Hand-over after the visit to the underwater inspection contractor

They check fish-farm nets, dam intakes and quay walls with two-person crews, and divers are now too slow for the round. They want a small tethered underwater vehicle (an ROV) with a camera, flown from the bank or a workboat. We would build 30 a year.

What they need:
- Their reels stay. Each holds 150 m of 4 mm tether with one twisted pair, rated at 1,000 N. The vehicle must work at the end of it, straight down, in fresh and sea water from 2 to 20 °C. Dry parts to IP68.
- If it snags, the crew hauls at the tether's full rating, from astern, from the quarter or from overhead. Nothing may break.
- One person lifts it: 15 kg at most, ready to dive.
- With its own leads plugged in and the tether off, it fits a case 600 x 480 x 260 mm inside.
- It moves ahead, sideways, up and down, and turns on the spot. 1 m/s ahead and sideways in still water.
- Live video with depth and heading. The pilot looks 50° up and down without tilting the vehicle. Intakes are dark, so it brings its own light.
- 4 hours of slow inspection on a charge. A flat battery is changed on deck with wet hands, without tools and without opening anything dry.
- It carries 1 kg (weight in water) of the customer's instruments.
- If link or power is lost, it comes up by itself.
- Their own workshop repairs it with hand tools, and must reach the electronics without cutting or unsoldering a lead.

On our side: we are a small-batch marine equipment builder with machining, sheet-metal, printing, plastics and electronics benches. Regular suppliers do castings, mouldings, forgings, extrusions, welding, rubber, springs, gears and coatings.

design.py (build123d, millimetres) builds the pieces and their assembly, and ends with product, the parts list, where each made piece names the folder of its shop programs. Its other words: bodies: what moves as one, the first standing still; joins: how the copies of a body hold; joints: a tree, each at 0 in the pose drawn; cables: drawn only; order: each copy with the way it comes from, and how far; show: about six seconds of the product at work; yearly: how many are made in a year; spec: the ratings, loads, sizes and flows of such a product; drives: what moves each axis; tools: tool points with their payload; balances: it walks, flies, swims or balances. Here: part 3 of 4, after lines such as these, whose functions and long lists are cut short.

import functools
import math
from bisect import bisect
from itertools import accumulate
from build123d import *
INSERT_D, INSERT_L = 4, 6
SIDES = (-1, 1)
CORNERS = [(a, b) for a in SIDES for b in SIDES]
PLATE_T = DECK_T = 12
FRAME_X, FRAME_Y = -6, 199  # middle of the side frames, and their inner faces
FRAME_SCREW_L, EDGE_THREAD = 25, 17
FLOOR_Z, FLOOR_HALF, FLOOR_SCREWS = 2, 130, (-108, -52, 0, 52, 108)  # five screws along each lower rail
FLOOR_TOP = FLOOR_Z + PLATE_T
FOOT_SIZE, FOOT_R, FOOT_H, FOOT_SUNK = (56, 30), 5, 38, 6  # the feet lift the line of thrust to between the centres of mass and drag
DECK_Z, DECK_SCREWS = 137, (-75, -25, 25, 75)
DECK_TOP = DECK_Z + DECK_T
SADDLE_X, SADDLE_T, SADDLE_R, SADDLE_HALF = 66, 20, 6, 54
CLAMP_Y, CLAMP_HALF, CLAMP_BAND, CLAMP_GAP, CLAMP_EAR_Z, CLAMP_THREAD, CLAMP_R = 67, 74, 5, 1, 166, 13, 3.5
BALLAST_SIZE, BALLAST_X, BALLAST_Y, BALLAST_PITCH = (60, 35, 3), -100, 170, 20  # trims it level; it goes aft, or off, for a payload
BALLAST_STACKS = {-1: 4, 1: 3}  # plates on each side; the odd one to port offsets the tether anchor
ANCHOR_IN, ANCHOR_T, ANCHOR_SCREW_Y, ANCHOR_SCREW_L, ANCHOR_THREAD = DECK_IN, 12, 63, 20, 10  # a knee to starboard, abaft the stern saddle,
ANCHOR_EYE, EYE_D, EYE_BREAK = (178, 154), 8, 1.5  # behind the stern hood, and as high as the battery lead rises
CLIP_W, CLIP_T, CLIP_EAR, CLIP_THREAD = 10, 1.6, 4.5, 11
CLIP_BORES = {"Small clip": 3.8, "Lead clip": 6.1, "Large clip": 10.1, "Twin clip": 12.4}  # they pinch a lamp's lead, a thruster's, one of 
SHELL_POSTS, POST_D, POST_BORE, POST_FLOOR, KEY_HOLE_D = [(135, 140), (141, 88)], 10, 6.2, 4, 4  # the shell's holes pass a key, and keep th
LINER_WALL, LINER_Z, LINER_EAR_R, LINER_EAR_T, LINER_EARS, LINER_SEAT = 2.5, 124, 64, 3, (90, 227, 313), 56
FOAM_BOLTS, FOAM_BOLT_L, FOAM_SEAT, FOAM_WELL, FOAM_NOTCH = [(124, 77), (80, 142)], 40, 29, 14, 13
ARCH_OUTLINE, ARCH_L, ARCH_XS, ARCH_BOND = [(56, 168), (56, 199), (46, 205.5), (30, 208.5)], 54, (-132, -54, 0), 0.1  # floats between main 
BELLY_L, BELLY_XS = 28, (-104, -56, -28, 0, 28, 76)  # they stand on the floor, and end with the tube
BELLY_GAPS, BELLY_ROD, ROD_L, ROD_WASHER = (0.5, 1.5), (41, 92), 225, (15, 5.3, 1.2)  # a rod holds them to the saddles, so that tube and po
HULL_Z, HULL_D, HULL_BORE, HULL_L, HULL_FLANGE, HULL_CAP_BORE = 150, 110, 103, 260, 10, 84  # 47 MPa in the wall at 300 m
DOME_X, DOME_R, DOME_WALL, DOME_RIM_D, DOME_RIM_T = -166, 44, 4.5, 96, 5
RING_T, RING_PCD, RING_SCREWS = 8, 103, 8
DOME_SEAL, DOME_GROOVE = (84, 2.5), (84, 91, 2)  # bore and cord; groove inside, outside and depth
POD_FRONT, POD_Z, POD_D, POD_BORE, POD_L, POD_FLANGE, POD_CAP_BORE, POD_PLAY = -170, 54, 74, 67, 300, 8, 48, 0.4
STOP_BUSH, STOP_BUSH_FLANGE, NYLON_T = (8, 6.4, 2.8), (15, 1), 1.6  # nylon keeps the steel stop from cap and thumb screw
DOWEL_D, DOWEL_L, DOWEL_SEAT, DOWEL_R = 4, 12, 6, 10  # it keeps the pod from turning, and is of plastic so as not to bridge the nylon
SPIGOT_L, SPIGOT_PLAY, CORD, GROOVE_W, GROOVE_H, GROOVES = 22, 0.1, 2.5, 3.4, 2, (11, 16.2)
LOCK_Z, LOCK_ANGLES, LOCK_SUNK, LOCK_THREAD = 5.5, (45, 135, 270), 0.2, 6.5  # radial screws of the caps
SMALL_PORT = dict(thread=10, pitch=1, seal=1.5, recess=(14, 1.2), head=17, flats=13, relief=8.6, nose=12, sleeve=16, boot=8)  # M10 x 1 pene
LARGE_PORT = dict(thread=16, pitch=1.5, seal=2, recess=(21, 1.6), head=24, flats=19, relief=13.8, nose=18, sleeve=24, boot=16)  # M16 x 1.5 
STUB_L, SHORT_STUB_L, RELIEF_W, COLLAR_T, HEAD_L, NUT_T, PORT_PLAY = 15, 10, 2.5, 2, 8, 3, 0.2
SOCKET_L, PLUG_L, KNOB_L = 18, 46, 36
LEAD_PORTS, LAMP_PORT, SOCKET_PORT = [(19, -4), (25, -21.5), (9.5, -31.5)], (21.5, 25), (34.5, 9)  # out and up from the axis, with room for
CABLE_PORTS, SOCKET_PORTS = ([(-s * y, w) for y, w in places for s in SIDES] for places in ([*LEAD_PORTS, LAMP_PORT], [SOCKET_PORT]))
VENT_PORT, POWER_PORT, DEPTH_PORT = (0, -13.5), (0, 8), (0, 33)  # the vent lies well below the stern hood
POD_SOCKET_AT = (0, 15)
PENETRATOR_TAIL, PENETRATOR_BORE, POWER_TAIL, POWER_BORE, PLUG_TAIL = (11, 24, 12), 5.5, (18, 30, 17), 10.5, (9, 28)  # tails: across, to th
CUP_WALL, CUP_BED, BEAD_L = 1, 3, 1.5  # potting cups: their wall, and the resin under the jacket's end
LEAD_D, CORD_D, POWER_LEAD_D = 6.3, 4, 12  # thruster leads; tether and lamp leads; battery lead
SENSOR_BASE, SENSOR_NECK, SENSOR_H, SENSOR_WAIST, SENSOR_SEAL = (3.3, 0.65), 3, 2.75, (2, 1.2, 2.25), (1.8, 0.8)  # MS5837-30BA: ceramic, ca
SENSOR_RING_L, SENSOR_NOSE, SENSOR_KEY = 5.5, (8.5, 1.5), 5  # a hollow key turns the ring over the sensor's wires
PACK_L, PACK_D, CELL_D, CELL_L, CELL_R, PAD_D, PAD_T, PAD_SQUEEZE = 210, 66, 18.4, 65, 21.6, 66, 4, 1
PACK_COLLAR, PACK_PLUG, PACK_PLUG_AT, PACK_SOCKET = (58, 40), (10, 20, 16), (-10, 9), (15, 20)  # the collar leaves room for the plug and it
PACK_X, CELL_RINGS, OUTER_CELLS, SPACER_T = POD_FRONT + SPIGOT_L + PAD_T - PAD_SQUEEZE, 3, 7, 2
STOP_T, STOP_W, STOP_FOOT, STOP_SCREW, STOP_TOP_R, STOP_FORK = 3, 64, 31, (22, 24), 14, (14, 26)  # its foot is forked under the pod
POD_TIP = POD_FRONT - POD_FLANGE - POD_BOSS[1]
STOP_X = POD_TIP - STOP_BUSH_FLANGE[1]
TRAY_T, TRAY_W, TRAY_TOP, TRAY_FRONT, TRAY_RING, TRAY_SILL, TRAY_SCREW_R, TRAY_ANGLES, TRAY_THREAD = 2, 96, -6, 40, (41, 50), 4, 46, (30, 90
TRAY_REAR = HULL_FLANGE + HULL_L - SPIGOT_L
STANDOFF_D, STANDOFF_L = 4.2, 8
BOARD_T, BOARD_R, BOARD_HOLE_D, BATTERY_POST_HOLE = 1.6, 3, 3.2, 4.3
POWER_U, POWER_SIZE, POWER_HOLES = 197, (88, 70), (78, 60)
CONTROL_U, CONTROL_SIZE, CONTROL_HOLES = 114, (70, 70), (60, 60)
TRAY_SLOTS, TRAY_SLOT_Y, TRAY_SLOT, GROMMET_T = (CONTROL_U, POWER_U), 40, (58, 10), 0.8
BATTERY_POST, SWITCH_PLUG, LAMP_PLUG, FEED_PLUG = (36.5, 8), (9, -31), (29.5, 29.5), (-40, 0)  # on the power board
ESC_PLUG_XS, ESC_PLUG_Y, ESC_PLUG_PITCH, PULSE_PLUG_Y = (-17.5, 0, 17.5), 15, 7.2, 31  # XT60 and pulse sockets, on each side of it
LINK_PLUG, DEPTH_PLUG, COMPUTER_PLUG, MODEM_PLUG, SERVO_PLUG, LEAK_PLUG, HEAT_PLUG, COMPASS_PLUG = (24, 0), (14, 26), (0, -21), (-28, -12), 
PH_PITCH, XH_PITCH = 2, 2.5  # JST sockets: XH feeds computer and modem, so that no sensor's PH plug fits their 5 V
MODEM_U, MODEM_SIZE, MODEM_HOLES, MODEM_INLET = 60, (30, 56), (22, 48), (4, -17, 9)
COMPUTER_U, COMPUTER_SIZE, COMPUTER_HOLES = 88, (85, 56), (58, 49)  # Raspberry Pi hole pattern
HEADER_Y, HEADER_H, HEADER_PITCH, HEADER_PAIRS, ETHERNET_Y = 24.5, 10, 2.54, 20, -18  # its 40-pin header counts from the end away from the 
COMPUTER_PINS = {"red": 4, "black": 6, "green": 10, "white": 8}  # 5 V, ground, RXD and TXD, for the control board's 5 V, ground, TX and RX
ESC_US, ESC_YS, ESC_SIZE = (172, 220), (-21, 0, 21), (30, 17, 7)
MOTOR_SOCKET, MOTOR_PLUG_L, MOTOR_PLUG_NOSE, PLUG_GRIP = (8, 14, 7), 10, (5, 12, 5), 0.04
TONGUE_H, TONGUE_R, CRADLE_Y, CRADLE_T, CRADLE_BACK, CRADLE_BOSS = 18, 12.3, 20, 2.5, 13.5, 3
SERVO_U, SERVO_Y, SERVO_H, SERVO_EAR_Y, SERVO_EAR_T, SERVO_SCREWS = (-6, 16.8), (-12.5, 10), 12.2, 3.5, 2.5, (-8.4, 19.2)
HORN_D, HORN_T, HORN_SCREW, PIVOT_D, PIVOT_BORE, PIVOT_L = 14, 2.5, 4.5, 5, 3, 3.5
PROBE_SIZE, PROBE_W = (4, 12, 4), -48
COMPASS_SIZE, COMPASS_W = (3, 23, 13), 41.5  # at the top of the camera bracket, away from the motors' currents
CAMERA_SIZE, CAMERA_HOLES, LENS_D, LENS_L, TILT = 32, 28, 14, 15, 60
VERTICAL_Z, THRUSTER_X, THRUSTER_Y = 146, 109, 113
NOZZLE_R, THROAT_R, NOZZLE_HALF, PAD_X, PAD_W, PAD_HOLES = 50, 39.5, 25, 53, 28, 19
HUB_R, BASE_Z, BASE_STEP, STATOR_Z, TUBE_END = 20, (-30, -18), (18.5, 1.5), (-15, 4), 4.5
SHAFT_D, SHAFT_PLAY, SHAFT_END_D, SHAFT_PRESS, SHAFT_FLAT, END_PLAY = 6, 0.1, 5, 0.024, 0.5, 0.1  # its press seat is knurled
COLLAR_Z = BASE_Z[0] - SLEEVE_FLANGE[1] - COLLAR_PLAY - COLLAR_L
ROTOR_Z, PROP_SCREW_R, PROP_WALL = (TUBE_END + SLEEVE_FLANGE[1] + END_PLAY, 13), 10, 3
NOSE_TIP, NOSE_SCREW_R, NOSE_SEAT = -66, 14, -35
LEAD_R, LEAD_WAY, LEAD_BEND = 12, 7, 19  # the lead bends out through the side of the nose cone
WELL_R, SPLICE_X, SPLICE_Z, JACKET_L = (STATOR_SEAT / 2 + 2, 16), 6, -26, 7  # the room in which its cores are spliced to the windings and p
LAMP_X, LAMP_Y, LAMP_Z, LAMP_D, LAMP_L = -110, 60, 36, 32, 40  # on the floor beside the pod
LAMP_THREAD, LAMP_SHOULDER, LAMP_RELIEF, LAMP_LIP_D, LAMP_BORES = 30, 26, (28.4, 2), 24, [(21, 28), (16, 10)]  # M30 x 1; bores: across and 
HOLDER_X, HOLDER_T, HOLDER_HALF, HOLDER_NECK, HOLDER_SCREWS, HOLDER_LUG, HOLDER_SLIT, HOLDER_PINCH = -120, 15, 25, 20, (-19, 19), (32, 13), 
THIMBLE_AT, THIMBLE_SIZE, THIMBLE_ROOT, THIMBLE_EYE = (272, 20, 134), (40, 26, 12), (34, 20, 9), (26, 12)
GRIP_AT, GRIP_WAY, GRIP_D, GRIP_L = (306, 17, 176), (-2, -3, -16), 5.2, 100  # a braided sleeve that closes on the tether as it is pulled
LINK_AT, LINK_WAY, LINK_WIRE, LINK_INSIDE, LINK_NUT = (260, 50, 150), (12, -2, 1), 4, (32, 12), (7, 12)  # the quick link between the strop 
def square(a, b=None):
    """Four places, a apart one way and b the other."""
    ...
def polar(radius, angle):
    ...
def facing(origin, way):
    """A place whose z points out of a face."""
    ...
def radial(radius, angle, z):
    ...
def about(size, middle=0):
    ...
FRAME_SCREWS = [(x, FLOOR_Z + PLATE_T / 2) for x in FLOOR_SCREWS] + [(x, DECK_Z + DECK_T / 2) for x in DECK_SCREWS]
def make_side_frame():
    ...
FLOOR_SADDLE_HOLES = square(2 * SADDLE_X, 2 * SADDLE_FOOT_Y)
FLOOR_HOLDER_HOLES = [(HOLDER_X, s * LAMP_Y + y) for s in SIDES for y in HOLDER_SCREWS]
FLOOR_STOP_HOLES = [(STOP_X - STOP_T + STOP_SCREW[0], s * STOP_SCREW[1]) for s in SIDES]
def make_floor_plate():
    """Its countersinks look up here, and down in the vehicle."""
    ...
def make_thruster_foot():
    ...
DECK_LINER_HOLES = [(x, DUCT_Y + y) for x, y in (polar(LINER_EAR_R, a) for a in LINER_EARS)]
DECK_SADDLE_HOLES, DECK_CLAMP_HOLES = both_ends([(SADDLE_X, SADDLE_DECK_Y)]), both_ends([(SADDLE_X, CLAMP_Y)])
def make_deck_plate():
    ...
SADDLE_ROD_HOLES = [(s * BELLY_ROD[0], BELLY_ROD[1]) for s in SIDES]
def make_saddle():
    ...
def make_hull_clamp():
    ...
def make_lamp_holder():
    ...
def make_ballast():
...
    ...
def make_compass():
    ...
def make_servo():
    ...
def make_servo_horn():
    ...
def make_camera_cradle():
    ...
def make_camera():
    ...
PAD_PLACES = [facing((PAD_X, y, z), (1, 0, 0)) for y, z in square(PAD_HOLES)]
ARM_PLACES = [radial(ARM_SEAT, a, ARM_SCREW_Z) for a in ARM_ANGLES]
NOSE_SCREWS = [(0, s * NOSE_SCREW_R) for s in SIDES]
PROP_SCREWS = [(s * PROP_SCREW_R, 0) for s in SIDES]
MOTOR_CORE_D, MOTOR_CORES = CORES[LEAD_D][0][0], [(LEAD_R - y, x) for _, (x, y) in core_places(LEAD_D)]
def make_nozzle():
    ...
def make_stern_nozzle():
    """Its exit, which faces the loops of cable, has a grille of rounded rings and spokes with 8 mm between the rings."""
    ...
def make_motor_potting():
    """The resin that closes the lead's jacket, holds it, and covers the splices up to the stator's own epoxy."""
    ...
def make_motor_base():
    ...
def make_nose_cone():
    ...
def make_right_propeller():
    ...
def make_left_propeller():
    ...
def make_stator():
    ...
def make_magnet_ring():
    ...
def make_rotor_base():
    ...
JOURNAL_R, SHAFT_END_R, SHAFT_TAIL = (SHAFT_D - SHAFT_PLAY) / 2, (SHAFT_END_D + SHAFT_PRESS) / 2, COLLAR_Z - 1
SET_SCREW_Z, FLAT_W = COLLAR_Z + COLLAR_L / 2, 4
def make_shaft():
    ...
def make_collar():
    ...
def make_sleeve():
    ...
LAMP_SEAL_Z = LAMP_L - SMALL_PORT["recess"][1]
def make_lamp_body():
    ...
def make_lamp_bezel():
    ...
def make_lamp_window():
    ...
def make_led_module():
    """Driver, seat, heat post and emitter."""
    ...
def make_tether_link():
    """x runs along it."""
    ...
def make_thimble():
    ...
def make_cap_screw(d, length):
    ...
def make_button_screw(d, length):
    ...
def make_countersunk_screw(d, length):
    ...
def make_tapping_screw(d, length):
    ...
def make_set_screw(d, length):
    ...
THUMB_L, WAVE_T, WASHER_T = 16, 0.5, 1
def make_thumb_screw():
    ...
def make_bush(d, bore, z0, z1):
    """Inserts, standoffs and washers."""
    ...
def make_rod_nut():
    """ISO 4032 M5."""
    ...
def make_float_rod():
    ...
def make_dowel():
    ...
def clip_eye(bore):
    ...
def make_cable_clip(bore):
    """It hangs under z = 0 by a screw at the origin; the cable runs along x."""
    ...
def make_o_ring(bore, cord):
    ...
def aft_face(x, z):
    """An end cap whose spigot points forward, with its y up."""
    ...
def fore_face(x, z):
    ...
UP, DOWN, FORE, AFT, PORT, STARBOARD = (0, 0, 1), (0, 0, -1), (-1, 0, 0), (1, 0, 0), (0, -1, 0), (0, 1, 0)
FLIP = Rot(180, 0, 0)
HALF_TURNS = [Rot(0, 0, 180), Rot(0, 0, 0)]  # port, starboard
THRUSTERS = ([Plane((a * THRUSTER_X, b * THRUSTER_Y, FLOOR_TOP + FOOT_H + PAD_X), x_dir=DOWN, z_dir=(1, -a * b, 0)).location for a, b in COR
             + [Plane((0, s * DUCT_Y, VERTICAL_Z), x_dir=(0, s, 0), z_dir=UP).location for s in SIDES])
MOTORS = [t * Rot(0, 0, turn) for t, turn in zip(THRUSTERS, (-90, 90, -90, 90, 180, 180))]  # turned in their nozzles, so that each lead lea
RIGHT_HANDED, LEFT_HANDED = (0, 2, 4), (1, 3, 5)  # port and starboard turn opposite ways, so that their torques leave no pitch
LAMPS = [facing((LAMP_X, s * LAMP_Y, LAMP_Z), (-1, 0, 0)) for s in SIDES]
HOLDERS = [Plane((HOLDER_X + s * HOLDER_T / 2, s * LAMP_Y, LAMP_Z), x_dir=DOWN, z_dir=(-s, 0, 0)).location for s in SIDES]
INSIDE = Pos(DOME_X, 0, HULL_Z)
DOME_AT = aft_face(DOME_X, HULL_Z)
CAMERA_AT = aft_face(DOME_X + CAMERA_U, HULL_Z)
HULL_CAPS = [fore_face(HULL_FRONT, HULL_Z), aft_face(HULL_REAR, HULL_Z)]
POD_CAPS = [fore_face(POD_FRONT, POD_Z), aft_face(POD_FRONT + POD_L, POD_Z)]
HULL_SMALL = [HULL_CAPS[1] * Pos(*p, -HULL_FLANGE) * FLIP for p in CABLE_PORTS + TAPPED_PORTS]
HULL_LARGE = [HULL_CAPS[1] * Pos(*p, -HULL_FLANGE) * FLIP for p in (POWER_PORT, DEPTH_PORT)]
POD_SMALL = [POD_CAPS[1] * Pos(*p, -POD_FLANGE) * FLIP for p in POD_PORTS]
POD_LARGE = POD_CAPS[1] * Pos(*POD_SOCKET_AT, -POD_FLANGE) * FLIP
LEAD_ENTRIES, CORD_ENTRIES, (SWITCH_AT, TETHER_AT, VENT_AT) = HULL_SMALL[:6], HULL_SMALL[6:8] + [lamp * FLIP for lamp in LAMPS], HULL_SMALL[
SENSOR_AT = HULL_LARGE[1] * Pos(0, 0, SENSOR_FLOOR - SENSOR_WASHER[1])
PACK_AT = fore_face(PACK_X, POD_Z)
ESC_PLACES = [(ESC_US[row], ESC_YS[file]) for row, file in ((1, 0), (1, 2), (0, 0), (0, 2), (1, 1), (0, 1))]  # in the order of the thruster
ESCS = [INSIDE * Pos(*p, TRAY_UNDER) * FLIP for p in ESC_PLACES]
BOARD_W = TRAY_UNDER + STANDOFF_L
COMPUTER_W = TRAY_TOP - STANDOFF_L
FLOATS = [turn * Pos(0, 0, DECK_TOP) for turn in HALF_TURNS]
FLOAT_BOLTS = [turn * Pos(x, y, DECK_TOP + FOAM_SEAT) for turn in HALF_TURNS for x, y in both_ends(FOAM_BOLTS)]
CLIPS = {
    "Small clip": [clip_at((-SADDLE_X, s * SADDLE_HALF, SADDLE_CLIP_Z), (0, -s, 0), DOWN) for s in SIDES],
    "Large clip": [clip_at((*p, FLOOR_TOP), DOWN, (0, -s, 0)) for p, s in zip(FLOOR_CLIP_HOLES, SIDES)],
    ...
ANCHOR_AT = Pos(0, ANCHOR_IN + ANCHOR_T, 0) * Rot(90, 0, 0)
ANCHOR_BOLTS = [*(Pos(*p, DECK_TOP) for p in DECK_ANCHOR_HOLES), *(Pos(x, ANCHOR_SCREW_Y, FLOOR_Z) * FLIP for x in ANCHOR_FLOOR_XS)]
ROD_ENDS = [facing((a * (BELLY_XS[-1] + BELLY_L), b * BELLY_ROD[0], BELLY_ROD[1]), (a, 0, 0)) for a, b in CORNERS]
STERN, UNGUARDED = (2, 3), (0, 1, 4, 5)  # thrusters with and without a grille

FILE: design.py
THUMB_AT = aft_face(STOP_X - STOP_T - NYLON_T, POD_Z)
GRIP = facing(GRIP_AT, GRIP_WAY)
LINK = Plane(LINK_AT, x_dir=LINK_WAY, z_dir=Vector(LINK_WAY).cross(Vector(UP))).location

if __name__ == "__main__":
    side_frame, deck_plate, saddle, hull_clamp, lamp_holder, ballast = make_side_frame(), make_deck_plate(), make_saddle(), make_hull_clamp(), make_lamp_holder(), make_ballast()
    duct_liner, float_a, float_b, pack_pad, speed_controller = make_duct_liner(), make_float_a(), make_float_b(), make_pack_pad(), make_speed_controller()
    shell_bracket_a, shell_bracket_b = make_shell_bracket_a(), make_shell_bracket_b()
    nozzle, motor_base, nose_cone, stator, magnet_ring = make_nozzle(), make_motor_base(), make_nose_cone(), make_stator(), make_magnet_ring()
    rotor_base, shaft, collar, sleeve, right_propeller, left_propeller = make_rotor_base(), make_shaft(), make_collar(), make_sleeve(), make_right_propeller(), make_left_propeller()
    lamp_body, lamp_bezel, lamp_window, led_module, penetrator, vent_plug = make_lamp_body(), make_lamp_bezel(), make_lamp_window(), make_led_module(), make_penetrator(), make_vent_plug()
    cap_screw, button_screw, countersunk_screw, tapping_screw, set_screw, bush, o_ring = map(
        functools.cache, (make_cap_screw, make_button_screw, make_countersunk_screw, make_tapping_screw, make_set_screw, make_bush, make_o_ring))
    insert, rod_nut, spine_float, belly_float = bush(INSERT_D, 3, -INSERT_L, 0), make_rod_nut(), make_spine_float(), make_belly_float()
    stern_nozzle, float_rod, gap_pad = make_stern_nozzle(), make_float_rod(), make_gap_pad()
    thruster_foot, motor_potting, motor_plug = make_thruster_foot(), make_motor_potting(), make_motor_plug()
    port_nut, grommet, clips = make_port_nut(SMALL_PORT), make_grommet(), {name: make_cable_clip(bore) for name, bore in CLIP_BORES.items()}
    lead_potting, cord_potting = (make_potting(PENETRATOR_TAIL, PENETRATOR_BORE, d) for d in (LEAD_D, CORD_D))
    assembly = Compound(children=[
        Pos(0, 0, FLOOR_TOP) * FLIP * make_floor_plate(),  # Floor plate-1
        *[Pos(FRAME_X, y, 0) * Rot(90, 0, 0) * side_frame for y in (-FRAME_Y, FRAME_Y + PLATE_T)],  # Side frame
        *[turn * Pos(0, 0, DECK_Z) * deck_plate for turn in HALF_TURNS],  # Deck plate
        *[fore_face(s * SADDLE_X - SADDLE_T / 2, 0) * saddle for s in SIDES],  # Saddle
        *[fore_face(s * SADDLE_X - SADDLE_T / 2, 0) * hull_clamp for s in SIDES],  # Hull clamp
        *[facing((x, s * (FRAME_Y + PLATE_T), z), (0, s, 0)) * button_screw(5, FRAME_SCREW_L) for s in SIDES for x, z in FRAME_SCREWS],  # Frame screw
        *[Pos(*p, FLOOR_Z) * FLIP * countersunk_screw(5, FRAME_SCREW_L) for p in FLOOR_SADDLE_HOLES],  # Saddle screw
        *[turn * Pos(*p, DECK_TOP) * countersunk_screw(5, FRAME_SCREW_L) for turn in HALF_TURNS for p in DECK_SADDLE_HOLES],  # Saddle screw

        *[Pos(*p, CLAMP_EAR_Z) * cap_screw(4, 40) for p in square(2 * SADDLE_X, 2 * CLAMP_Y)],  # Clamp screw
        *[Pos(BALLAST_X, s * BALLAST_Y, FLOOR_TOP + k * BALLAST_SIZE[2]) * ballast for s, plates in BALLAST_STACKS.items() for k in range(plates)],  # Ballast
        Pos(STOP_X - STOP_T, 0, FLOOR_TOP) * make_pod_stop(),  # Pod stop-1
        ANCHOR_AT * make_tether_anchor(),  # Tether anchor-1
        *[Pos(BALLAST_X + a * BALLAST_PITCH, b * BALLAST_Y, FLOOR_TOP + BALLAST_STACKS[b] * BALLAST_SIZE[2]) * button_screw(5, 20) for a, b in CORNERS],  # Ballast screw
        *[Pos(*p, FLOOR_TOP + STOP_T) * bush(10, 5.3, 0, WASHER_T) for p in FLOOR_STOP_HOLES],  # Stop washer
        *[Pos(*p, FLOOR_TOP + STOP_T + WASHER_T) * button_screw(5, 16) for p in FLOOR_STOP_HOLES],  # Stop screw
        *[place * countersunk_screw(5, ANCHOR_SCREW_L) for place in ANCHOR_BOLTS],  # Anchor screw
        *[place * clips["Small clip"] for place in CLIPS["Small clip"]],  # Small clip
        *[place * clips["Large clip"] for place in CLIPS["Large clip"]],  # Large clip
        *[place * clips["Twin clip"] for place in CLIPS["Twin clip"]],  # Twin clip
        *[place * clips["Lead clip"] for place in CLIPS["Lead clip"]],  # Lead clip
        *[place * Pos(0, 0, -2 * CLIP_T) * FLIP * button_screw(4, 12) for places in CLIPS.values() for place in places],  # Clip screw
        Pos(*THIMBLE_AT) * make_thimble(),  # Tether thimble-1
        LINK * make_tether_link(),  # Tether link-1

        make_shell(),  # Shell-1
        *[turn * shell_bracket_a for turn in HALF_TURNS],  # Shell bracket A
        *[turn * shell_bracket_b for turn in HALF_TURNS],  # Shell bracket B
        *[turn * duct_liner for turn in HALF_TURNS],  # Duct liner
        *[place * float_a for place in FLOATS],  # Float A
        *[place * float_b for place in FLOATS],  # Float B
        *[fore_face(x, 0) * spine_float for x in ARCH_XS],  # Spine float
        *[turn * fore_face(x, 0) * belly_float for turn in HALF_TURNS for x in BELLY_XS],  # Belly float
        *[facing((ROD_L / 2, *p), AFT) * float_rod for p in SADDLE_ROD_HOLES],  # Float rod
        *[place * bush(*ROD_WASHER[:2], 0, ROD_WASHER[2]) for place in ROD_ENDS],  # Rod washer
        *[place * Pos(0, 0, ROD_WASHER[2]) * rod_nut for place in ROD_ENDS],  # Rod nut
        *[place * bush(12, 4.3, 0, WASHER_T) for place in FLOAT_BOLTS],  # Float washer
        *[place * Pos(0, 0, WASHER_T) * cap_screw(4, FOAM_BOLT_L) for place in FLOAT_BOLTS],  # Float screw
        *[Pos(*p, DECK_TOP) * insert for p in SHELL_SCREWS],  # Deck insert
        *[Pos(*p, DECK_TOP + POST_FLOOR) * cap_screw(3, 10) for p in SHELL_SCREWS],  # Shell screw
        *[turn * Pos(*p, DECK_TOP + LINER_EAR_T) * cap_screw(3, 12) for turn in HALF_TURNS for p in DECK_LINER_HOLES],  # Liner screw

        *[THRUSTERS[k] * nozzle for k in UNGUARDED],  # Nozzle
        *[THRUSTERS[k] * stern_nozzle for k in STERN],  # Stern nozzle
        *[t * p * insert for t in THRUSTERS for p in PAD_PLACES],  # Pad insert
        *[m * motor_base for m in MOTORS],  # Motor base
        *[t * p * sleeve for t in THRUSTERS for p in (Pos(0, 0, TUBE_END), Pos(0, 0, BASE_Z[0]) * FLIP)],  # Sleeve bearing
        *[m * stator for m in MOTORS],  # Stator
        *[m * motor_potting for m in MOTORS],  # Motor potting
        *[t * magnet_ring for t in THRUSTERS],  # Magnet ring
        *[t * rotor_base for t in THRUSTERS],  # Rotor base
        *[t * shaft for t in THRUSTERS],  # Shaft
        *[t * Pos(0, 0, COLLAR_Z) * collar for t in THRUSTERS],  # Collar
        *[t * radial(JOURNAL_R - SHAFT_FLAT + 4, 0, SET_SCREW_Z) * set_screw(3, 4) for t in THRUSTERS],  # Collar screw
        *[THRUSTERS[k] * right_propeller for k in RIGHT_HANDED],  # Right propeller
        *[THRUSTERS[k] * left_propeller for k in LEFT_HANDED],  # Left propeller
        *[t * Pos(*p, ROTOR_Z[1] + PROP_WALL) * cap_screw(3, 8) for t in THRUSTERS for p in PROP_SCREWS],  # Propeller screw
        *[m * nose_cone for m in MOTORS],  # Nose cone
        *[m * Pos(*p, NOSE_SEAT) * FLIP * tapping_screw(2.9, 13) for m in MOTORS for p in NOSE_SCREWS],  # Nose screw
        *[t * p * tapping_screw(2.9, 9.5) for t in THRUSTERS for p in ARM_PLACES],  # Arm screw
        *[Pos(a * THRUSTER_X, b * THRUSTER_Y, FLOOR_TOP) * Rot(0, 0, b * (90 + 45 * a)) * thruster_foot for a, b in CORNERS],  # Thruster foot
        *[t * p * Pos(0, 0, FOOT_H + PLATE_T - FOOT_SUNK) * cap_screw(3, 50) for t in THRUSTERS[:4] for p in PAD_PLACES],  # Thruster screw
        *[t * p * Pos(0, 0, LINER_SEAT - PAD_X) * countersunk_screw(3, 8) for t in THRUSTERS[4:] for p in PAD_PLACES],  # Duct screw

        HULL_CAPS[0] * make_hull_tube(),  # Hull tube-1
        HULL_CAPS[0] * make_front_flange(),  # Front flange-1
        HULL_CAPS[1] * make_rear_cap(),  # Rear cap-1
        *[cap * Pos(0, 0, z + GROOVE_W / 2) * o_ring(groove_root(HULL_BORE), CORD) for cap in HULL_CAPS for z in GROOVES],  # Hull seal
        *[cap * radial(HULL_D / 2 - LOCK_SUNK, a, LOCK_Z) * countersunk_screw(3, 8) for cap in HULL_CAPS for a in LOCK_ANGLES],  # Cap screw
        *[cap * radial(POD_D / 2 - LOCK_SUNK, a, LOCK_Z) * countersunk_screw(3, 8) for cap in POD_CAPS for a in LOCK_ANGLES],  # Cap screw
        DOME_AT * make_dome(),  # Dome-1
        DOME_AT * Pos(0, 0, -DOME_GROOVE[2] / 2) * o_ring(*DOME_SEAL),  # Dome seal-1
        DOME_AT * make_dome_ring(),  # Dome ring-1
        *[DOME_AT * Pos(*p, RING_T) * cap_screw(3, 14) for p in RING_HOLES],  # Dome screw
        *[p * penetrator for p in LEAD_ENTRIES + CORD_ENTRIES],  # Penetrator
        *[p * Pos(0, 0, -HULL_FLANGE - NUT_T) * port_nut for p in HULL_SMALL[:len(CABLE_PORTS)]],  # Port nut
        *[p * lead_potting for p in LEAD_ENTRIES],  # Lead potting
        *[p * cord_potting for p in CORD_ENTRIES],  # Cord potting
        HULL_LARGE[0] * make_potting(POWER_TAIL, POWER_BORE, POWER_LEAD_D),  # Power potting-1
        *[p * vent_plug for p in [VENT_AT] + POD_SMALL[::2]],  # Vent plug
        POD_SMALL[1] * make_relief_valve(),  # Relief valve-1
        SWITCH_AT * make_socket(SMALL_PORT),  # Main switch-1
        SWITCH_AT * make_switch_knob(),  # Switch knob-1
        TETHER_AT * make_socket(SMALL_PORT),  # Tether socket-1
        TETHER_AT * make_plug(SMALL_PORT),  # Tether plug-1
        HULL_LARGE[0] * make_power_penetrator(),  # Power penetrator-1
        HULL_LARGE[0] * Pos(0, 0, -HULL_FLANGE - NUT_T) * make_port_nut(LARGE_PORT),  # Large port nut-1
        *[p * Pos(0, 0, -SMALL_PORT["recess"][1] / 2) * o_ring(SMALL_PORT["thread"], SMALL_PORT["seal"]) for p in HULL_SMALL + POD_SMALL + [lamp * FLIP for lamp in LAMPS]],  # Port seal
        *[p * Pos(0, 0, -LARGE_PORT["recess"][1] / 2) * o_ring(LARGE_PORT["thread"], LARGE_PORT["seal"]) for p in HULL_LARGE + [POD_LARGE]],  # Large port seal
        HULL_LARGE[1] * make_sensor_plug(),  # Sensor plug-1
        SENSOR_AT * Pos(0, 0, sum(SENSOR_WAIST[1:]) / 2) * o_ring(*SENSOR_SEAL),  # Sensor seal-1
        SENSOR_AT * make_sensor_washer(),  # Sensor washer-1
        SENSOR_AT * make_depth_sensor(),  # Depth sensor-1
        HULL_LARGE[1] * Pos(0, 0, SENSOR_BOARD_Z - SENSOR_RING_L) * make_sensor_ring(),  # Sensor ring-1

        INSIDE * Pos(TRAY_REAR, 0, TRAY_UNDER) * Rot(0, 0, 180) * make_tray(),  # Tray-1
        *[HULL_CAPS[1] * Pos(*p, SPIGOT_L + TRAY_T) * button_screw(3, 8) for p in TRAY_SCREWS],  # Tray screw
        *[INSIDE * Pos(*p, TRAY_UNDER) * bush(STANDOFF_D, 3, 0, STANDOFF_L) for p in BOARD_POSTS],  # Board standoff
        *[INSIDE * Pos(*p, TRAY_TOP) * FLIP * bush(STANDOFF_D, 2.5, 0, STANDOFF_L) for p in COMPUTER_POSTS],  # Computer standoff
        INSIDE * Pos(POWER_U, 0, BOARD_W) * make_power_board(),  # Power board-1
        INSIDE * Pos(CONTROL_U, 0, BOARD_W) * make_control_board(),  # Control board-1
        INSIDE * Pos(MODEM_U, 0, BOARD_W) * make_modem(),  # Tether modem-1
        INSIDE * Pos(COMPUTER_U, 0, COMPUTER_W) * FLIP * make_computer(),  # Computer-1
        *[INSIDE * Pos(*p, BOARD_W + BOARD_T) * button_screw(3, 6) for p in BOARD_POSTS],  # Board screw
        *[INSIDE * Pos(*p, COMPUTER_W - BOARD_T) * FLIP * cap_screw(2.5, 6) for p in COMPUTER_POSTS],  # Computer screw
        *[place * speed_controller for place in ESCS],  # Speed controller
        *[place * motor_plug for place in ESCS],  # Motor plug
        *[INSIDE * Pos(u, s * TRAY_SLOT_Y, TRAY_UNDER) * grommet for u in TRAY_SLOTS for s in SIDES],  # Tray grommet
        INSIDE * make_camera_bracket(),  # Camera bracket-1
        *[INSIDE * Pos(*p, TRAY_UNDER) * FLIP * tapping_screw(2.9, 9.5) for p in BRACKET_SCREWS],  # Camera bracket screw
        INSIDE * make_servo(),  # Tilt servo-1
        INSIDE * make_servo_horn(),  # Servo horn-1
        *[INSIDE * facing((u, SERVO_EAR_Y + SERVO_EAR_T, 0), (0, 1, 0)) * tapping_screw(2.2, 9.5) for u in SERVO_SCREWS],  # Servo screw
        INSIDE * make_camera_cradle(),  # Camera cradle-1
        *[INSIDE * facing((s * HORN_SCREW, CRADLE_Y + CRADLE_T, 0), (0, 1, 0)) * cap_screw(2, 5) for s in SIDES],  # Horn screw
        INSIDE * facing((0, TONGUE_BACK, 0), (0, -1, 0)) * make_pivot_bush(),  # Pivot bush-1
        INSIDE * facing((0, TONGUE_BACK - PIVOT_L, 0), (0, -1, 0)) * tapping_screw(2.9, 9.5),  # Pivot screw-1
        INSIDE * Pos(TRAY_FRONT, 0, PROBE_W) * make_leak_probe(),  # Leak probe-1
        INSIDE * Pos(TRAY_FRONT, 0, COMPASS_W) * make_compass(),  # Compass-1
        CAMERA_AT * make_camera(),  # Camera-1
        *[CAMERA_AT * Pos(*p, BOARD_T) * tapping_screw(2.2, 6.5) for p in square(CAMERA_HOLES)],  # Camera screw

        POD_CAPS[0] * make_pod_tube(),  # Pod tube-1
        POD_CAPS[0] * make_pod_front_cap(),  # Pod front cap-1
        POD_CAPS[1] * make_pod_rear_cap(),  # Pod rear cap-1
        *[cap * Pos(0, 0, z + GROOVE_W / 2) * o_ring(groove_root(POD_BORE), CORD) for cap in POD_CAPS for z in GROOVES],  # Pod seal
        *[cap * Pos(0, 0, SPIGOT_L) * pack_pad for cap in POD_CAPS],  # Pack pad
        PACK_AT * make_battery_pack(),  # Battery pack-1
        *[PACK_AT * Rot(0, 0, a) * gap_pad for a in CELL_ANGLES],  # Gap pad
        PACK_AT * Pos(*PACK_PLUG_AT, PACK_L + PACK_SOCKET[0]) * make_pack_plug(),  # Pack plug-1
        fore_face(POD_TIP + DOWEL_SEAT - DOWEL_L, POD_Z - DOWEL_R) * make_dowel(),  # Pod dowel-1
        fore_face(POD_TIP, POD_Z) * make_pod_insert(),  # Pod insert-1
        fore_face(STOP_X, POD_Z) * make_stop_bush(),  # Stop bush-1
        THUMB_AT * Pos(0, 0, -NYLON_T) * bush(12, 6.4, 0, NYLON_T),  # Insulating washer-1
        POD_LARGE * make_socket(LARGE_PORT),  # Pod socket-1
        POD_LARGE * make_plug(LARGE_PORT),  # Pod plug-1
        THUMB_AT * bush(12, 6.4, 0, WAVE_T),  # Thumb washer-1
        THUMB_AT * Pos(0, 0, WAVE_T) * make_thumb_screw(),  # Thumb screw-1

        *[place * lamp_holder for place in HOLDERS],  # Lamp holder
        *[Pos(*p, FLOOR_Z) * FLIP * countersunk_screw(4, 20) for p in FLOOR_HOLDER_HOLES],  # Holder screw
        *[place * facing((-HOLDER_PINCH, HOLDER_LUG[1], HOLDER_T / 2), (0, 1, 0)) * cap_screw(4, 25) for place in HOLDERS],  # Pinch screw
        *[lamp * lamp_body for lamp in LAMPS],  # Lamp body
        *[lamp * led_module for lamp in LAMPS],  # LED module
        *[lamp * Pos(0, 0, (LAMP_SEAL_Z + LAMP_L) / 2) * o_ring(LAMP_LIP_D, SMALL_PORT["seal"]) for lamp in LAMPS],  # Lamp seal
        *[lamp * lamp_window for lamp in LAMPS],  # Lamp window
        *[lamp * lamp_bezel for lamp in LAMPS],  # Lamp bezel
    ])


# ---------------------------------------------------------------- product

def named(piece, *numbers):
    return [f"{piece}-{n}" for n in numbers]


def run(piece, count, batch=0):
    """The copies of one batch of a piece: the four arm screws of the third thruster are run("Arm screw", 4, 2)."""
    return named(piece, *range(batch * count + 1, (batch + 1) * count + 1))


def spot(place, *point):
    return [round(v, 3) for v in (place * Pos(*point)).position]


def way(place, *direction):
    return [round(v, 6) for v in (place * Pos(*direction)).position - place.position]


def put(copies, direction=None, travel=30):
    return {"put": [copies] if isinstance(copies, str) else copies, **({"from": list(direction), "travel": travel} if direction else {})}


def poured(copies):
    return {"put": copies, "in_place": "poured"}


def propeller_of(k):
    return f"Right propeller-{RIGHT_HANDED.index(k) + 1}" if k in RIGHT_HANDED else f"Left propeller-{LEFT_HANDED.index(k) + 1}"


def nozzle_of(k):
    return f"Stern nozzle-{STERN.index(k) + 1}" if k in STERN else f"Nozzle-{UNGUARDED.index(k) + 1}"


def thruster_steps(k):
    t, n = THRUSTERS[k], k + 1
    tail, nose, pad = way(t, *UP), way(t, *DOWN), way(t, *AFT)
    return [
        {"group": f"rotor {n}", "steps": [put(f"Rotor base-{n}"), put(f"Shaft-{n}", nose, 15), put(f"Magnet ring-{n}", nose, 55)]},
        {"group": f"nozzle {n}", "steps": [put(nozzle_of(k)), put(run("Pad insert", 4, k), pad, 10)]},
        {"group": f"thruster {n}", "steps": [
            put(f"Motor base-{n}"), put(f"Stator-{n}", tail), poured([f"Motor potting-{n}"]), put(f"Sleeve bearing-{2 * n - 1}", tail, 12), put(f"Sleeve bearing-{2 * n}", nose, 12),
            put(f"@rotor {n}", tail, 55), put(f"Collar-{n}", nose, 12), put(f"Collar screw-{n}", pad, 10),
            put(propeller_of(k), tail, 40), put(run("Propeller screw", 2, k), tail, 45), put(f"Nose cone-{n}", nose, 15), put(run("Nose screw", 2, k), nose, 45),
            put(f"@nozzle {n}", tail, 80), *(put(screw, way(t * p, *UP), 15) for screw, p in zip(run("Arm screw", 4, k), ARM_PLACES))]}]


def lock_steps(cap, batch):
    return [put(screw, way(cap, *polar(1, a), 0), 12) for screw, a in zip(run("Cap screw", len(LOCK_ANGLES), batch), LOCK_ANGLES)]


def seal_steps(piece, batch, direction):
    return [put(seal, direction, 20) for seal in run(piece, 2, batch)]


def clip_steps():
    screws = iter(run("Clip screw", sum(map(len, CLIPS.values()))))
    return [put(copy, way(place, *DOWN), 15) for name, places in CLIPS.items() for n, place in enumerate(places, 1) for copy in (f"{name}-{n}", next(screws))]


POTTED = [*zip([*run("Lead potting", 6), *run("Cord potting", 4)], run("Penetrator", 10)), ("Power potting-1", "Power penetrator-1")]
ORDER = [
    *(step for k in range(6) for step in thruster_steps(k)),
    # Each penetrator is potted on its lead at the bench, standing upright
    *({"group": f"lead end {n}", "steps": [put(penetrator), poured([resin])]} for n, (resin, penetrator) in enumerate(POTTED, 1)),
    *({"group": f"duct {n}", "steps": [put(f"Duct liner-{n}"), put(f"@thruster {n + 4}", DOWN, 70), put(run("Duct screw", 4, n - 1), (0, s, 0), 12)]} for n, s in zip((1, 2), SIDES)),
    *({"group": f"lamp {n}", "steps": [
        put(f"Lamp body-{n}"), put(f"Port seal-{14 + n}", AFT, 5), put(f"@lead end {8 + n}", AFT, 20), put(f"LED module-{n}", FORE, 25), put(f"Lamp seal-{n}", FORE, 5),
        put(f"Lamp window-{n}", FORE, 5), put(f"Lamp bezel-{n}", FORE, 20), put(f"Lamp holder-{n}", AFT, 45), put(f"Pinch screw-{n}", (0, -s, 0))]} for n, s in zip((1, 2), SIDES)),
    {"group": "sensor", "steps": [put("Depth sensor-1"), put("Sensor washer-1", AFT, 5), put("Sensor seal-1", AFT, 5)]},
    {"group": "depth plug", "steps": [put("Sensor plug-1"), put("@sensor", FORE, 12), put("Sensor ring-1", FORE, 12)]},
    {"group": "tilt unit", "steps": [
        put("Camera bracket-1"), put("Tilt servo-1", UP, 20), put(run("Servo screw", 2), STARBOARD, 20), put("Servo horn-1", STARBOARD, 10), put("Camera cradle-1", FORE),
        put(run("Horn screw", 2), STARBOARD, 10), put("Pivot bush-1", PORT, 10), put("Pivot screw-1", PORT, 15),
        put("Camera-1", FORE, 10), put(run("Camera screw", 4), FORE, 20), put("Leak probe-1", AFT, 10), put("Compass-1", AFT, 10)]},
    {"group": "tray", "steps": [put("Tray-1"), put(run("Board standoff", 12), DOWN, 12), put(run("Computer standoff", 4), UP, 12), put(run("Tray grommet", 4), UP, 10)]},
    {"group": "dome", "steps": [
        put("Front flange-1"), *seal_steps("Hull seal", 0, AFT), put("Dome seal-1", FORE, 5), put("Dome-1", FORE, 10), put("Dome ring-1", FORE, 50), put(run("Dome screw", RING_SCREWS), FORE, 50)]},
    {"group": "pod nose", "steps": [put("Pod front cap-1"), put(["Pod insert-1", "Pod dowel-1"], FORE, 15), *seal_steps("Pod seal", 0, AFT), put("Pack pad-1", AFT, 10)]},
    {"group": "pod tail", "steps": [
        put("Pod rear cap-1"), *seal_steps("Pod seal", 1, FORE), put("Pack pad-2", FORE, 10),
        put([*named("Port seal", 12, 13, 14), "Large port seal-3"], AFT, 5), put([*named("Vent plug", 2, 3), "Relief valve-1", "Pod socket-1"], AFT, 20)]},
    {"group": "pack", "steps": [put("Battery pack-1"), *(put(pad, way(PACK_AT, *polar(1, a), 0), 10) for pad, a in zip(run("Gap pad", OUTER_CELLS), CELL_ANGLES))]},
    {"group": "battery pod", "steps": [
        put("Pod tube-1"), put("@pod nose", FORE), *lock_steps(POD_CAPS[0], 2), put("@pack", AFT, 290), put("Pack plug-1", AFT, 55), put("@pod tail", AFT), *lock_steps(POD_CAPS[1], 3)]},
    *({"group": f"deck {n}", "steps": [put(f"Deck plate-{n}"), put(named("Deck insert", n, n + 2, n + 4, n + 6), UP, 10)]} for n in (1, 2)),
    {"group": "stop", "steps": [put("Pod stop-1"), put("Stop bush-1", AFT, 10)]},
    put("Floor plate-1"), put(run("Saddle", 2), UP, 10), put(run("Saddle screw", 4), DOWN, 25),
    *(put(plate, UP, 120) for plate in run("Ballast", sum(BALLAST_STACKS.values()))), put("@stop", UP, 120), put(run("Stop washer", 2), UP, 120), put([*run("Ballast screw", 4), *run("Stop screw", 2)], UP, 120),
    put(["@lamp 1", "@lamp 2"], UP, 130), put(run("Holder screw", 4), DOWN, 25),
    *(put(foam, UP, 100) for foam in run("Belly float", 2 * len(BELLY_XS))), put(run("Float rod", 2), AFT, 230),
    *(put(run(piece, 2, end), direction, 15) for piece in ("Rod washer", "Rod nut") for end, direction in enumerate((FORE, AFT))),
    put("Tether anchor-1", STARBOARD, 40), put(named("Anchor screw", 4, 5), DOWN, 25),
    put(run("Thruster foot", 4), UP, 130), *(step for k in range(4) for step in (put(f"@thruster {k + 1}", (0, CORNERS[k][1], 0), 140), put(run("Thruster screw", 4, k), DOWN, 55))),
    put(["@deck 1", "@deck 2"], UP, 40), put(run("Saddle screw", 4, 1) + run("Anchor screw", 3), UP, 25),
    put(["@duct 1", "@duct 2"], UP, 140), put(run("Liner screw", 6), UP, 90),
    put("Side frame-1", PORT, 70), put(run("Frame screw", len(FRAME_SCREWS)), PORT), put("Side frame-2", STARBOARD, 70), put(run("Frame screw", len(FRAME_SCREWS), 1), STARBOARD),
    # The leads hang free until the end, and reach the main housing on the bench astern. For service, shell and clamps come off, and the tube slides forward off the rear cap; cap, tray and leads stay
    {"group": "main housing", "steps": [
        put("Rear cap-1"), *seal_steps("Hull seal", 1, FORE), put(run("Port seal", 11) + run("Large port seal", 2), AFT, 5), put("@depth plug", AFT, 20),
        put(["Main switch-1", "Switch knob-1"], AFT, 20), put(["Tether socket-1", "Vent plug-1"], AFT, 45),
        put([f"@lead end {n}" for n in (*range(1, 9), 11)], AFT, 55), put([*run("Port nut", 8), "Large port nut-1"], FORE, 25),
        put("@tray", FORE, 10), put(run("Tray screw", 3), FORE, 15), put(run("Speed controller", 6), DOWN, 45), put(run("Motor plug", 6), AFT, 8),
        put("Computer-1", DOWN, 45), put(run("Computer screw", 4), DOWN, 45),
        put(["Power board-1", "Control board-1", "Tether modem-1"], UP, 55), put(run("Board screw", 12), UP, 55), put("@tilt unit", FORE), put(run("Camera bracket screw", 2), DOWN, 45),
        put("Hull tube-1", FORE, 320), *lock_steps(HULL_CAPS[1], 1), put("@dome", FORE, 80), *lock_steps(HULL_CAPS[0], 0),
        *(put(foam, UP, 60) for foam in run("Spine float", len(ARCH_XS)))]},
    put("@main housing", UP, 140), put(run("Hull clamp", 2), UP, 80), put(run("Clamp screw", 4), UP, 100), *clip_steps(),
    put(run("Float A", 2) + run("Float B", 2), UP, 100), put(run("Float washer", 8), UP, 60), put(run("Float screw", 8), UP, 110),
    put(run("Shell bracket A", 2) + run("Shell bracket B", 2), UP, 70), put(run("Shell screw", 8), UP, 70), put("Shell-1", UP, 100),
    put("@battery pod", AFT, 400), put("Insulating washer-1", FORE, 70), put("Thumb washer-1", FORE, 70), put("Thumb screw-1", FORE, 70), put(["Pod plug-1", "Tether plug-1"], AFT, 70), put(["Tether thimble-1", "Tether link-1"], AFT),
]

def lead(d, finish, *corners, moving=0):
    """A cable along straight runs, with the widest bends that they allow; its first points may ride on the camera."""
    points = [Vector(c) for c in corners]
    runs = [b - a for a, b in zip(points, points[1:])]
    ways = [r.normalized() for r in runs]
    turns = [0, *(math.tan(math.radians(a.get_angle(b)) / 2) for a, b in zip(ways, ways[1:])), 0]
    through = [(points[0], ways[0])]
    for k in range(1, len(runs)):
        if turns[k] < 1e-3:
            through.append((points[k], ways[k]))
            continue
        radius = min(16 * d, runs[k - 1].length / (turns[k - 1] + turns[k]), runs[k].length / (turns[k] + turns[k + 1]))
        middle = points[k] + (ways[k] - ways[k - 1]).normalized() * radius * (math.hypot(1, turns[k]) - 1)
        through += [(points[k] - ways[k - 1] * radius * turns[k], ways[k - 1]), (middle, (ways[k - 1] + ways[k]).normalized()), (points[k] + ways[k] * radius * turns[k], ways[k])]
    through.append((points[-1], ways[-1]))
    through = [t for k, t in enumerate(through) if k == len(through) - 1 or (t[0] - through[k + 1][0]).length > 1]
    return {"d": d, "finish": finish, "through": [["camera" if k < moving else "hull", [round(v, 2) for v in p], [round(v, 4) for v in w]] for k, (p, w) in enumerate(through)]}


def cores(d, colours, apart, *corners):
    """Single wires side by side."""
    return [lead(d, f"{colour} rubber", *(Vector(c) + Vector(apart) * (k - (len(colours) - 1) / 2) for c in corners)) for k, colour in enumerate(colours)]


def inside(*points):
    return [spot(INSIDE, *p) for p in points]


def on_power(plug):
    return POWER_U + plug[0], plug[1]


def on_control(plug):
    return CONTROL_U + plug[0], plug[1]


def outward(place, beyond, tail=PENETRATOR_TAIL):
    """A jacket, from its end in the resin straight out of its penetrator."""
    return [spot(place, 0, 0, z) for z in (tail[1] - tail[2], tail[1], tail[1] + beyond)]


def inward(place, wires, colours, straight, pitch=0, *route, tail=PENETRATOR_TAIL):
    """Cores, from the jacket's end through the resin, and on side by side."""
    return [lead(d, f"{colour} rubber", *(spot(place, *at, z) for z in (tail[1] - tail[2], -STUB_L - BEAD_L, -STUB_L - BEAD_L - straight)),
                 *(Vector(c) + Vector(way(place, *AFT)) * pitch * (k - (len(colours) - 1) / 2) for c in route)) for k, (colour, (d, at)) in enumerate(zip(colours, wires))]


def clipped(name, n, out=0, along=0):
    """Forward through a clip; out and along are the lead's place in its eye, off the face and toward the screw."""
    _, y, z = clip_eye(CLIP_BORES[name])
    return sorted((spot(CLIPS[name][n], x, y - along, z - out) for x in about(CLIP_W)), reverse=True)


def thruster_lead(k, beyond, *route):
    """From its penetrator through the side of the nose cone into the motor's resin, and its cores at both ends."""
    motor, jacket_end, turn_z, colours = MOTORS[k], BASE_Z[0] + JACKET_L, BASE_Z[0] - LEAD_BEND, ("blue", "green", "white")
    entry = [(LEAD_R + LEAD_BEND + 14, turn_z), (LEAD_R + LEAD_BEND, turn_z), (LEAD_R, turn_z), (LEAD_R, BASE_Z[0]), (LEAD_R, jacket_end)]
    under = [(x, 0, MOTOR_SOCKET_Z + 7) for x in (70, 38)] if spot(ESCS[k], 0, 0, 0)[0] < DOME_X + POWER_U else []
    to_plug = [spot(ESCS[k], *p) for p in (*under, *((x, 0, MOTOR_SOCKET_Z) for x in (MOTOR_PLUG_L + 8, MOTOR_PLUG_L)))]
    return [lead(LEAD_D, "black rubber", *outward(LEAD_ENTRIES[k], beyond), *route, *(spot(motor, x, 0, z) for x, z in entry)),
            *inward(LEAD_ENTRIES[k], core_places(LEAD_D), colours, 6, 2.4, *to_plug),
            *(lead(MOTOR_CORE_D, f"{colour} rubber", *(spot(motor, *at, z) for z in (jacket_end, STATOR_Z[0]))) for colour, at in zip(colours, MOTOR_CORES))]


def sided(n, *points):
    return [(x, SIDES[n] * y, z) for x, y, z in points]


def cable_tie(upper, lower):
    """Round two leads that lie one on the other; each is given by its place and its direction."""
    (_, a, along), (_, b, _) = upper, lower
    across = Vector(a) - Vector(b)
    place = Plane((Vector(a) + Vector(b)) / 2, x_dir=across, z_dir=across.cross(Vector(along)).cross(across)).location
    x, y = across.length / 2 + LEAD_D / 2 + 0.7, LEAD_D / 2 + 0.7
    return lead(1.2, "black rubber", *(spot(place, *p, 0) for p in ((0, y), (x, y), (x, -y), (-x, -y), (-x, y), (-1.5, y))))


def thruster_leads(n):
    """On one side: bow and stern leads loop out to the frame's strut as one tied bundle, and the vertical one runs along the floor."""
    apart, strut, bow, stern = LEAD_D / 2 - 0.05, *(clipped("Lead clip", n + k) for k in (0, 2, 4))
    upper, lower = ([(x, y, z + s * (apart + 0.3)) for x, y, z in sided(n, *BUNDLE)] for s in (1, -1))
    far = thruster_lead(n, 40, *upper, *clipped("Twin clip", n, along=apart), *sided(n, (124, 191, 109), (88, 191, 132)), *stern, *bow,
                        *sided(n, (-130, 194, 127.5)), *strut, *sided(n, (-190, 194, 127.5), (-181, 146, 138)))
    near = thruster_lead(2 + n, 34, *lower, *clipped("Twin clip", n, along=-apart), *sided(n, (122, 191, 102.5)))
    ties = [cable_tie(*(min(cables[0]["through"], key=lambda t: math.dist(t[1], corner)) for cables, corner in ((far, a), (near, b)))) for a, b in zip(upper[1:], lower[1:])]
    return [*far, *near, *ties, *thruster_lead(4 + n, 18, *sided(n, (166, 46, 80), (140, 76.5, 21)), *clipped("Large clip", n, along=CORD_D / 2 - 0.05), *sided(n, (30, 76.5, 21), (2, 58, 62)))]


def lamp_lead(n):
    """Supply, return and dimming; on each side, pin 1 of the socket lies inboard."""
    colours, (u, y) = ("red", "black", "yellow")[::-SIDES[n]], on_power(LAMP_PLUG)
    return [lead(CORD_D, "black rubber", *outward(CORD_ENTRIES[n], 15), *sided(n, (153, 49, 170), (149, 49, 60), (128, 71.5, 21)),
                 *clipped("Large clip", n, along=0.05 - LEAD_D / 2), *sided(n, (46, 71.5, 20.5), (10, 58, 20.5), (-40, 57.5, 36)), *clipped("Small clip", n), *reversed(outward(CORD_ENTRIES[2 + n], 2))),
            *inward(CORD_ENTRIES[n], core_places(CORD_D), colours, 20, 2, *inside(*sided(n, (u, y, LAMP_PORT[1] - 3), (u, y, BOARD_T)))),
            *inward(CORD_ENTRIES[2 + n], core_places(CORD_D), colours, LAMP_BORES[0][1] - 8 - STUB_L - BEAD_L)]


def esc_leads(k):
    """Supply, return and pulse of a speed controller, up through a slot of the tray to the power board."""
    u, y = ESC_PLACES[k]
    aft, low, slot = math.copysign(1, u - POWER_U), TRAY_UNDER - ESC_SIZE[2] + 2, TRAY_SLOT_Y + 2
    x, wires = POWER_U + ESC_PLUG_XS[1 + int(aft) * bool(y)], []
    high, short = ((slot, 22), (30, 40.5), (ESC_PLUG_Y, 39.5)), ((slot, 15), (PULSE_PLUG_Y, 15))
    for d, colour, dx, arch in ((3.2, "red", ESC_PLUG_PITCH / 2, high), (3.2, "black", -ESC_PLUG_PITCH / 2, high), (1.2, "white", 0, short)):
        start = [(x + dx, abs(y) + ESC_SIZE[1] / 2, low)] if y else [(u - aft * ESC_SIZE[0] / 2, 1 + aft * dx, low), (x + dx, 15 + aft * dx, low), (x + dx, 29.5, low)]
        path = [*start, (x + dx, slot, low), *((x + dx, *p) for p in arch), (x + dx, arch[-1][0], BOARD_T)]
        wires.append(lead(d, f"{colour} rubber", *inside(*sided(k % 2, *path))))
    return wires


def hop(colours, pitch, a, b, height, end=BOARD_T):
    """Short wires from a socket on one board to one on the next."""
    return cores(1.4, colours, (0, pitch, 0), *inside((*a, BOARD_T), (*a, height), (*b, height), (*b, end)))


def computer_leads():
    """Supply and serial line, from the control board down through a slot of the tray, each wire to its pin of the header."""
    (u, y), wires = on_control(COMPUTER_PLUG), []
    for k, (colour, pin) in enumerate(COMPUTER_PINS.items()):
        start, low = u + XH_PITCH * (k - 1.5), -41 + 1.5 * k
        end = COMPUTER_U + HEADER_PITCH * (pin - HEADER_PAIRS - 1) / 2, -HEADER_Y - HEADER_PITCH / 2
        wires.append(lead(1.4, f"{colour} rubber", *inside((start, y, BOARD_T), (start, y, 24), (start, -TRAY_SLOT_Y, 24), (start, -TRAY_SLOT_Y, -24), (start, -14 + 5 * k, low), (*end, low), (*end, COMPUTER_W - HEADER_H))))
    return wires


def at_thimble(*points):
    return [spot(Pos(*THIMBLE_AT), *p) for p in points]


def seizing(z):
    """A tie round the thimble's after side and both turns of the tether."""
    near, far, side = THIMBLE_EYE[1] / 2 - 2, THIMBLE_ROOT[1] / 2 + CORD_D + 1.5, THIMBLE_SIZE[2] / 2 + 2
    return lead(1.2, "black rubber", *at_thimble((far, 0, z), (far, side, z), (near, side, z), (near, -side, z), (far, -side, z), (far, -1, z)))


def strop():
    """An endless sling of cord good for 1000 kg, through the anchor's eye and the link. It lies to starboard of the battery lead, and above the thrusters' leads."""
    x, z = ANCHOR_EYE
    eye, end = ([Vector(spot(place, *at, side * 3.4 * CORD_D)) for side in SIDES] for place, at in ((ANCHOR_AT * Pos(0, 0, ANCHOR_T / 2), (x, z)), (LINK, (CORD_D - LINK_INSIDE[0] / 2, 0))))
    splice = (eye[0] + end[0]) / 2
    return lead(CORD_D, "black rubber", splice, *eye, *reversed(end), splice + (end[0] - splice).normalized() * 1.5)


BUNDLE = [(221, 44, 104), (236, 112, 84), (209, 191, 105)]
POWER_CORES = core_places(POWER_LEAD_D)
PIGTAIL = [(-5, 15, 6), (20, 17, 8), (20, -17, 15), (-9, -18, 22), (0, 15, 26)]  # one turn inside the pack's collar
TURN_X, TURN_Z = THIMBLE_ROOT[1] / 2 + CORD_D / 2 + 0.5, THIMBLE_ROOT[0] / 2 + CORD_D / 2 + 0.5
GRIP_THROAT = list(Vector(GRIP_AT) - Vector(GRIP_D / 2, 0, 0))
# Rails: 14.4 V from the pack (70 A fuse) by the pod connector and the 12 mm lead to two screw posts on the power board. The main switch gates four transistors in the return, which cut everything.
#   A shunt measures the whole current, and the control board cuts the pulses back to hold it at 57 A: 54 for the thrusters, 3 for the rest.
#   At that limit the pack loses 87 W, and its gap pads (7 W/K) keep the cells within 25 K of the water. A thermistor on the middle cell reaches the control board by the
#   battery lead's thin pair: from 50 C the pilot is warned and the limit is lowered, before the pack's own protection can cut the supply at 60.
#   Drives, 14.4 V: each 30 A speed controller (24 A peak) has a 30 A fuse and an XT60 of its own; each lamp has a 2 A fuse, and the converter one of 3 A.
#   5 V 3 A from the power board's converter: control board, computer (0.8 A), modem (0.4 A), camera (0.2 A), tilt servo (0.7 A stalled). 3.3 V on the control board: sensors.
# Each stator has a three-core lead that plugs into its speed controller, and needs no encoder or brake. The control board gives the six pulses and the lamps' dimming
# through the power board, drives the servo, and reads depth sensor, compass and leak probe. Video and commands pass by the computer, the modem and the tether's twisted pair.
CABLES = [
    *(cable for n in (0, 1) for cable in thruster_leads(n) + lamp_lead(n)),
    lead(POWER_LEAD_D, "black rubber", *outward(HULL_LARGE[0], 36, POWER_TAIL), (254, 0, 142), (273, 0, POD_Z + POD_SOCKET_AT[1]), spot(POD_LARGE, 0, 0, PLUG_L)),  # battery lead
    *inward(HULL_LARGE[0], POWER_CORES[:2], ("red", "black"), 5, 2 * BATTERY_POST[1], *inside(*((POWER_U + BATTERY_POST[0] + u, 0, POWER_PORT[1]) for u in (6, 0))), tail=POWER_TAIL),
    *(wire for core, colour, u, y in zip(POWER_CORES[2:], ("white", "blue"), (18, 8), (1, -1)) for wire in inward(  # the pack's thermistor
        HULL_LARGE[0], [core], [colour], u, 0, *inside((228, y, 27), (164, y, 27), *((CONTROL_U + HEAT_PLUG[0], HEAT_PLUG[1] + y, w) for w in (27, BOARD_T))), tail=POWER_TAIL)),
    lead(CORD_D, "#f2b632 rubber", *(spot(TETHER_AT, 0, 0, PLUG_L + z) for z in (0, 24)),
         *at_thimble((-50, 8, -4), (-26, -2.2, -TURN_Z), (-2, -2.2, -TURN_Z), (TURN_X, -2.2, -TURN_Z), (TURN_X, -2.2, TURN_Z), (-TURN_X, -2.2, TURN_Z), (-TURN_X, 2.2, -TURN_Z),
                     (TURN_X, 2.2, -TURN_Z), (TURN_X, 2.2, TURN_Z + 12)), (280, 30, 198), *(spot(GRIP, 0, 0, z) for z in (-22, 0, GRIP_L, GRIP_L + 20)),
         (335, -50, 2), (400, -110, 2)),  # tether; it runs on for 150 m
    lead(GRIP_D, "#f2b632 rubber", *(spot(GRIP, 0, 0, z) for z in (0, GRIP_L))),  # a bought cable grip of braided aramid for 4 to 6 mm, good for 3 kN
    # The grip's eye takes the pull straight to link and strop. The thimble bears none: it only keeps the spare turn, and with the strop taut the tether to the plug is still 70 mm slack
    lead(2.5, "#f2b632 rubber", GRIP_THROAT, *(spot(LINK, LINK_INSIDE[0] / 2 + x, 0, z) for x, z in ((16, 9), (-4, 9), (-4, -9), (20, -9))), GRIP_THROAT),
    *cores(1.2, ("blue", "white"), (0, 1.4, 0), spot(TETHER_AT, 0, 0, -SHORT_STUB_L), *inside((TRAY_REAR - 6, *SOCKET_PORT), (228, 36, 20), (160, 36, 20), (140, 32, 28), (MODEM_U, 20, 28), (MODEM_U, 20, 11))),  # tether socket to modem
    seizing(-4), seizing(2),
    strop(),
    *(wire for k in range(6) for wire in esc_leads(k)),
    *(lead(4, f"{colour} rubber", *(spot(PACK_AT, y, w, PACK_L + PACK_SOCKET[1] + z + 2.2 * s) for y, w, z in (*PIGTAIL[:-1], (0, PIGTAIL[-1][1] - 2.2 * s, PIGTAIL[-1][2]))),
           spot(POD_LARGE, 0, 2.2 * s, -SHORT_STUB_L)) for colour, s in zip(("red", "black"), SIDES)),  # pigtail from the pack's plug to the pod socket, long enough to draw the cap
    *(lead(1.3, f"{colour} rubber", *(spot(PACK_AT, y + a * aside, w + b * aside, PACK_L + PACK_SOCKET[1] + z) for (y, w, z), (a, b) in zip(PIGTAIL, ((0, 1), (1, 1), (1, -1), (-1, -1), (-1, 0)))),
           spot(POD_LARGE, aside, 0, -SHORT_STUB_L)) for colour, aside in (("white", -3), ("blue", 3))),  # the thermistor's pair beside it
    *(lead(1.4, f"{colour} rubber", spot(SWITCH_AT, 0, -s, -SHORT_STUB_L), *inside((TRAY_REAR - 6, -SOCKET_PORT[0], SOCKET_PORT[1] + s), (228, -36, 20 + s),
           *((POWER_U + SWITCH_PLUG[0] - s, SWITCH_PLUG[1], w) for w in (20 + s, BOARD_T)))) for colour, s in zip(("white", "black"), SIDES)),  # main switch
    *cores(0.8, ("red", "green", "white", "black"), (0.4, 0.9, 0), spot(HULL_LARGE[1], 0, 0, SENSOR_BOARD_Z),
           *inside((CONTROL_U + 34, *DEPTH_PORT), (*on_control(DEPTH_PLUG), 22), (*on_control(DEPTH_PLUG), BOARD_T))),  # depth sensor
    *hop(("red", "red", "black", "black", *["white"] * 6, "yellow", "blue", "green"), PH_PITCH, on_power(FEED_PLUG), on_control(LINK_PLUG), 22),  # 5 V, pulses, battery voltage and current
    *hop(("red", "black"), XH_PITCH, on_control(MODEM_PLUG), (MODEM_U + MODEM_INLET[0], MODEM_INLET[1]), 18, MODEM_INLET[2]),  # modem's supply
    *computer_leads(),
    lead(3, "blue rubber", *inside((COMPUTER_U + 52, -ETHERNET_Y, -22), (COMPUTER_U + 64, -ETHERNET_Y, -22), (COMPUTER_U + 64, 34, -33), (COMPUTER_U + 40, TRAY_SLOT_Y, -20), (COMPUTER_U + 20, TRAY_SLOT_Y, -18),
                                   (COMPUTER_U + 20, TRAY_SLOT_Y, 22), (COMPUTER_U + 20, 0, 22), (MODEM_U, -20, 26), (MODEM_U, -20, 9))),  # Ethernet
    *cores(1, ("brown", "red", "orange"), (0, 1.2, 0), *inside((SERVO_U[1], -10, 0), (27, -10, 0), (27, -10, 22), *((*on_control(SERVO_PLUG), w) for w in (22, BOARD_T)))),  # tilt servo
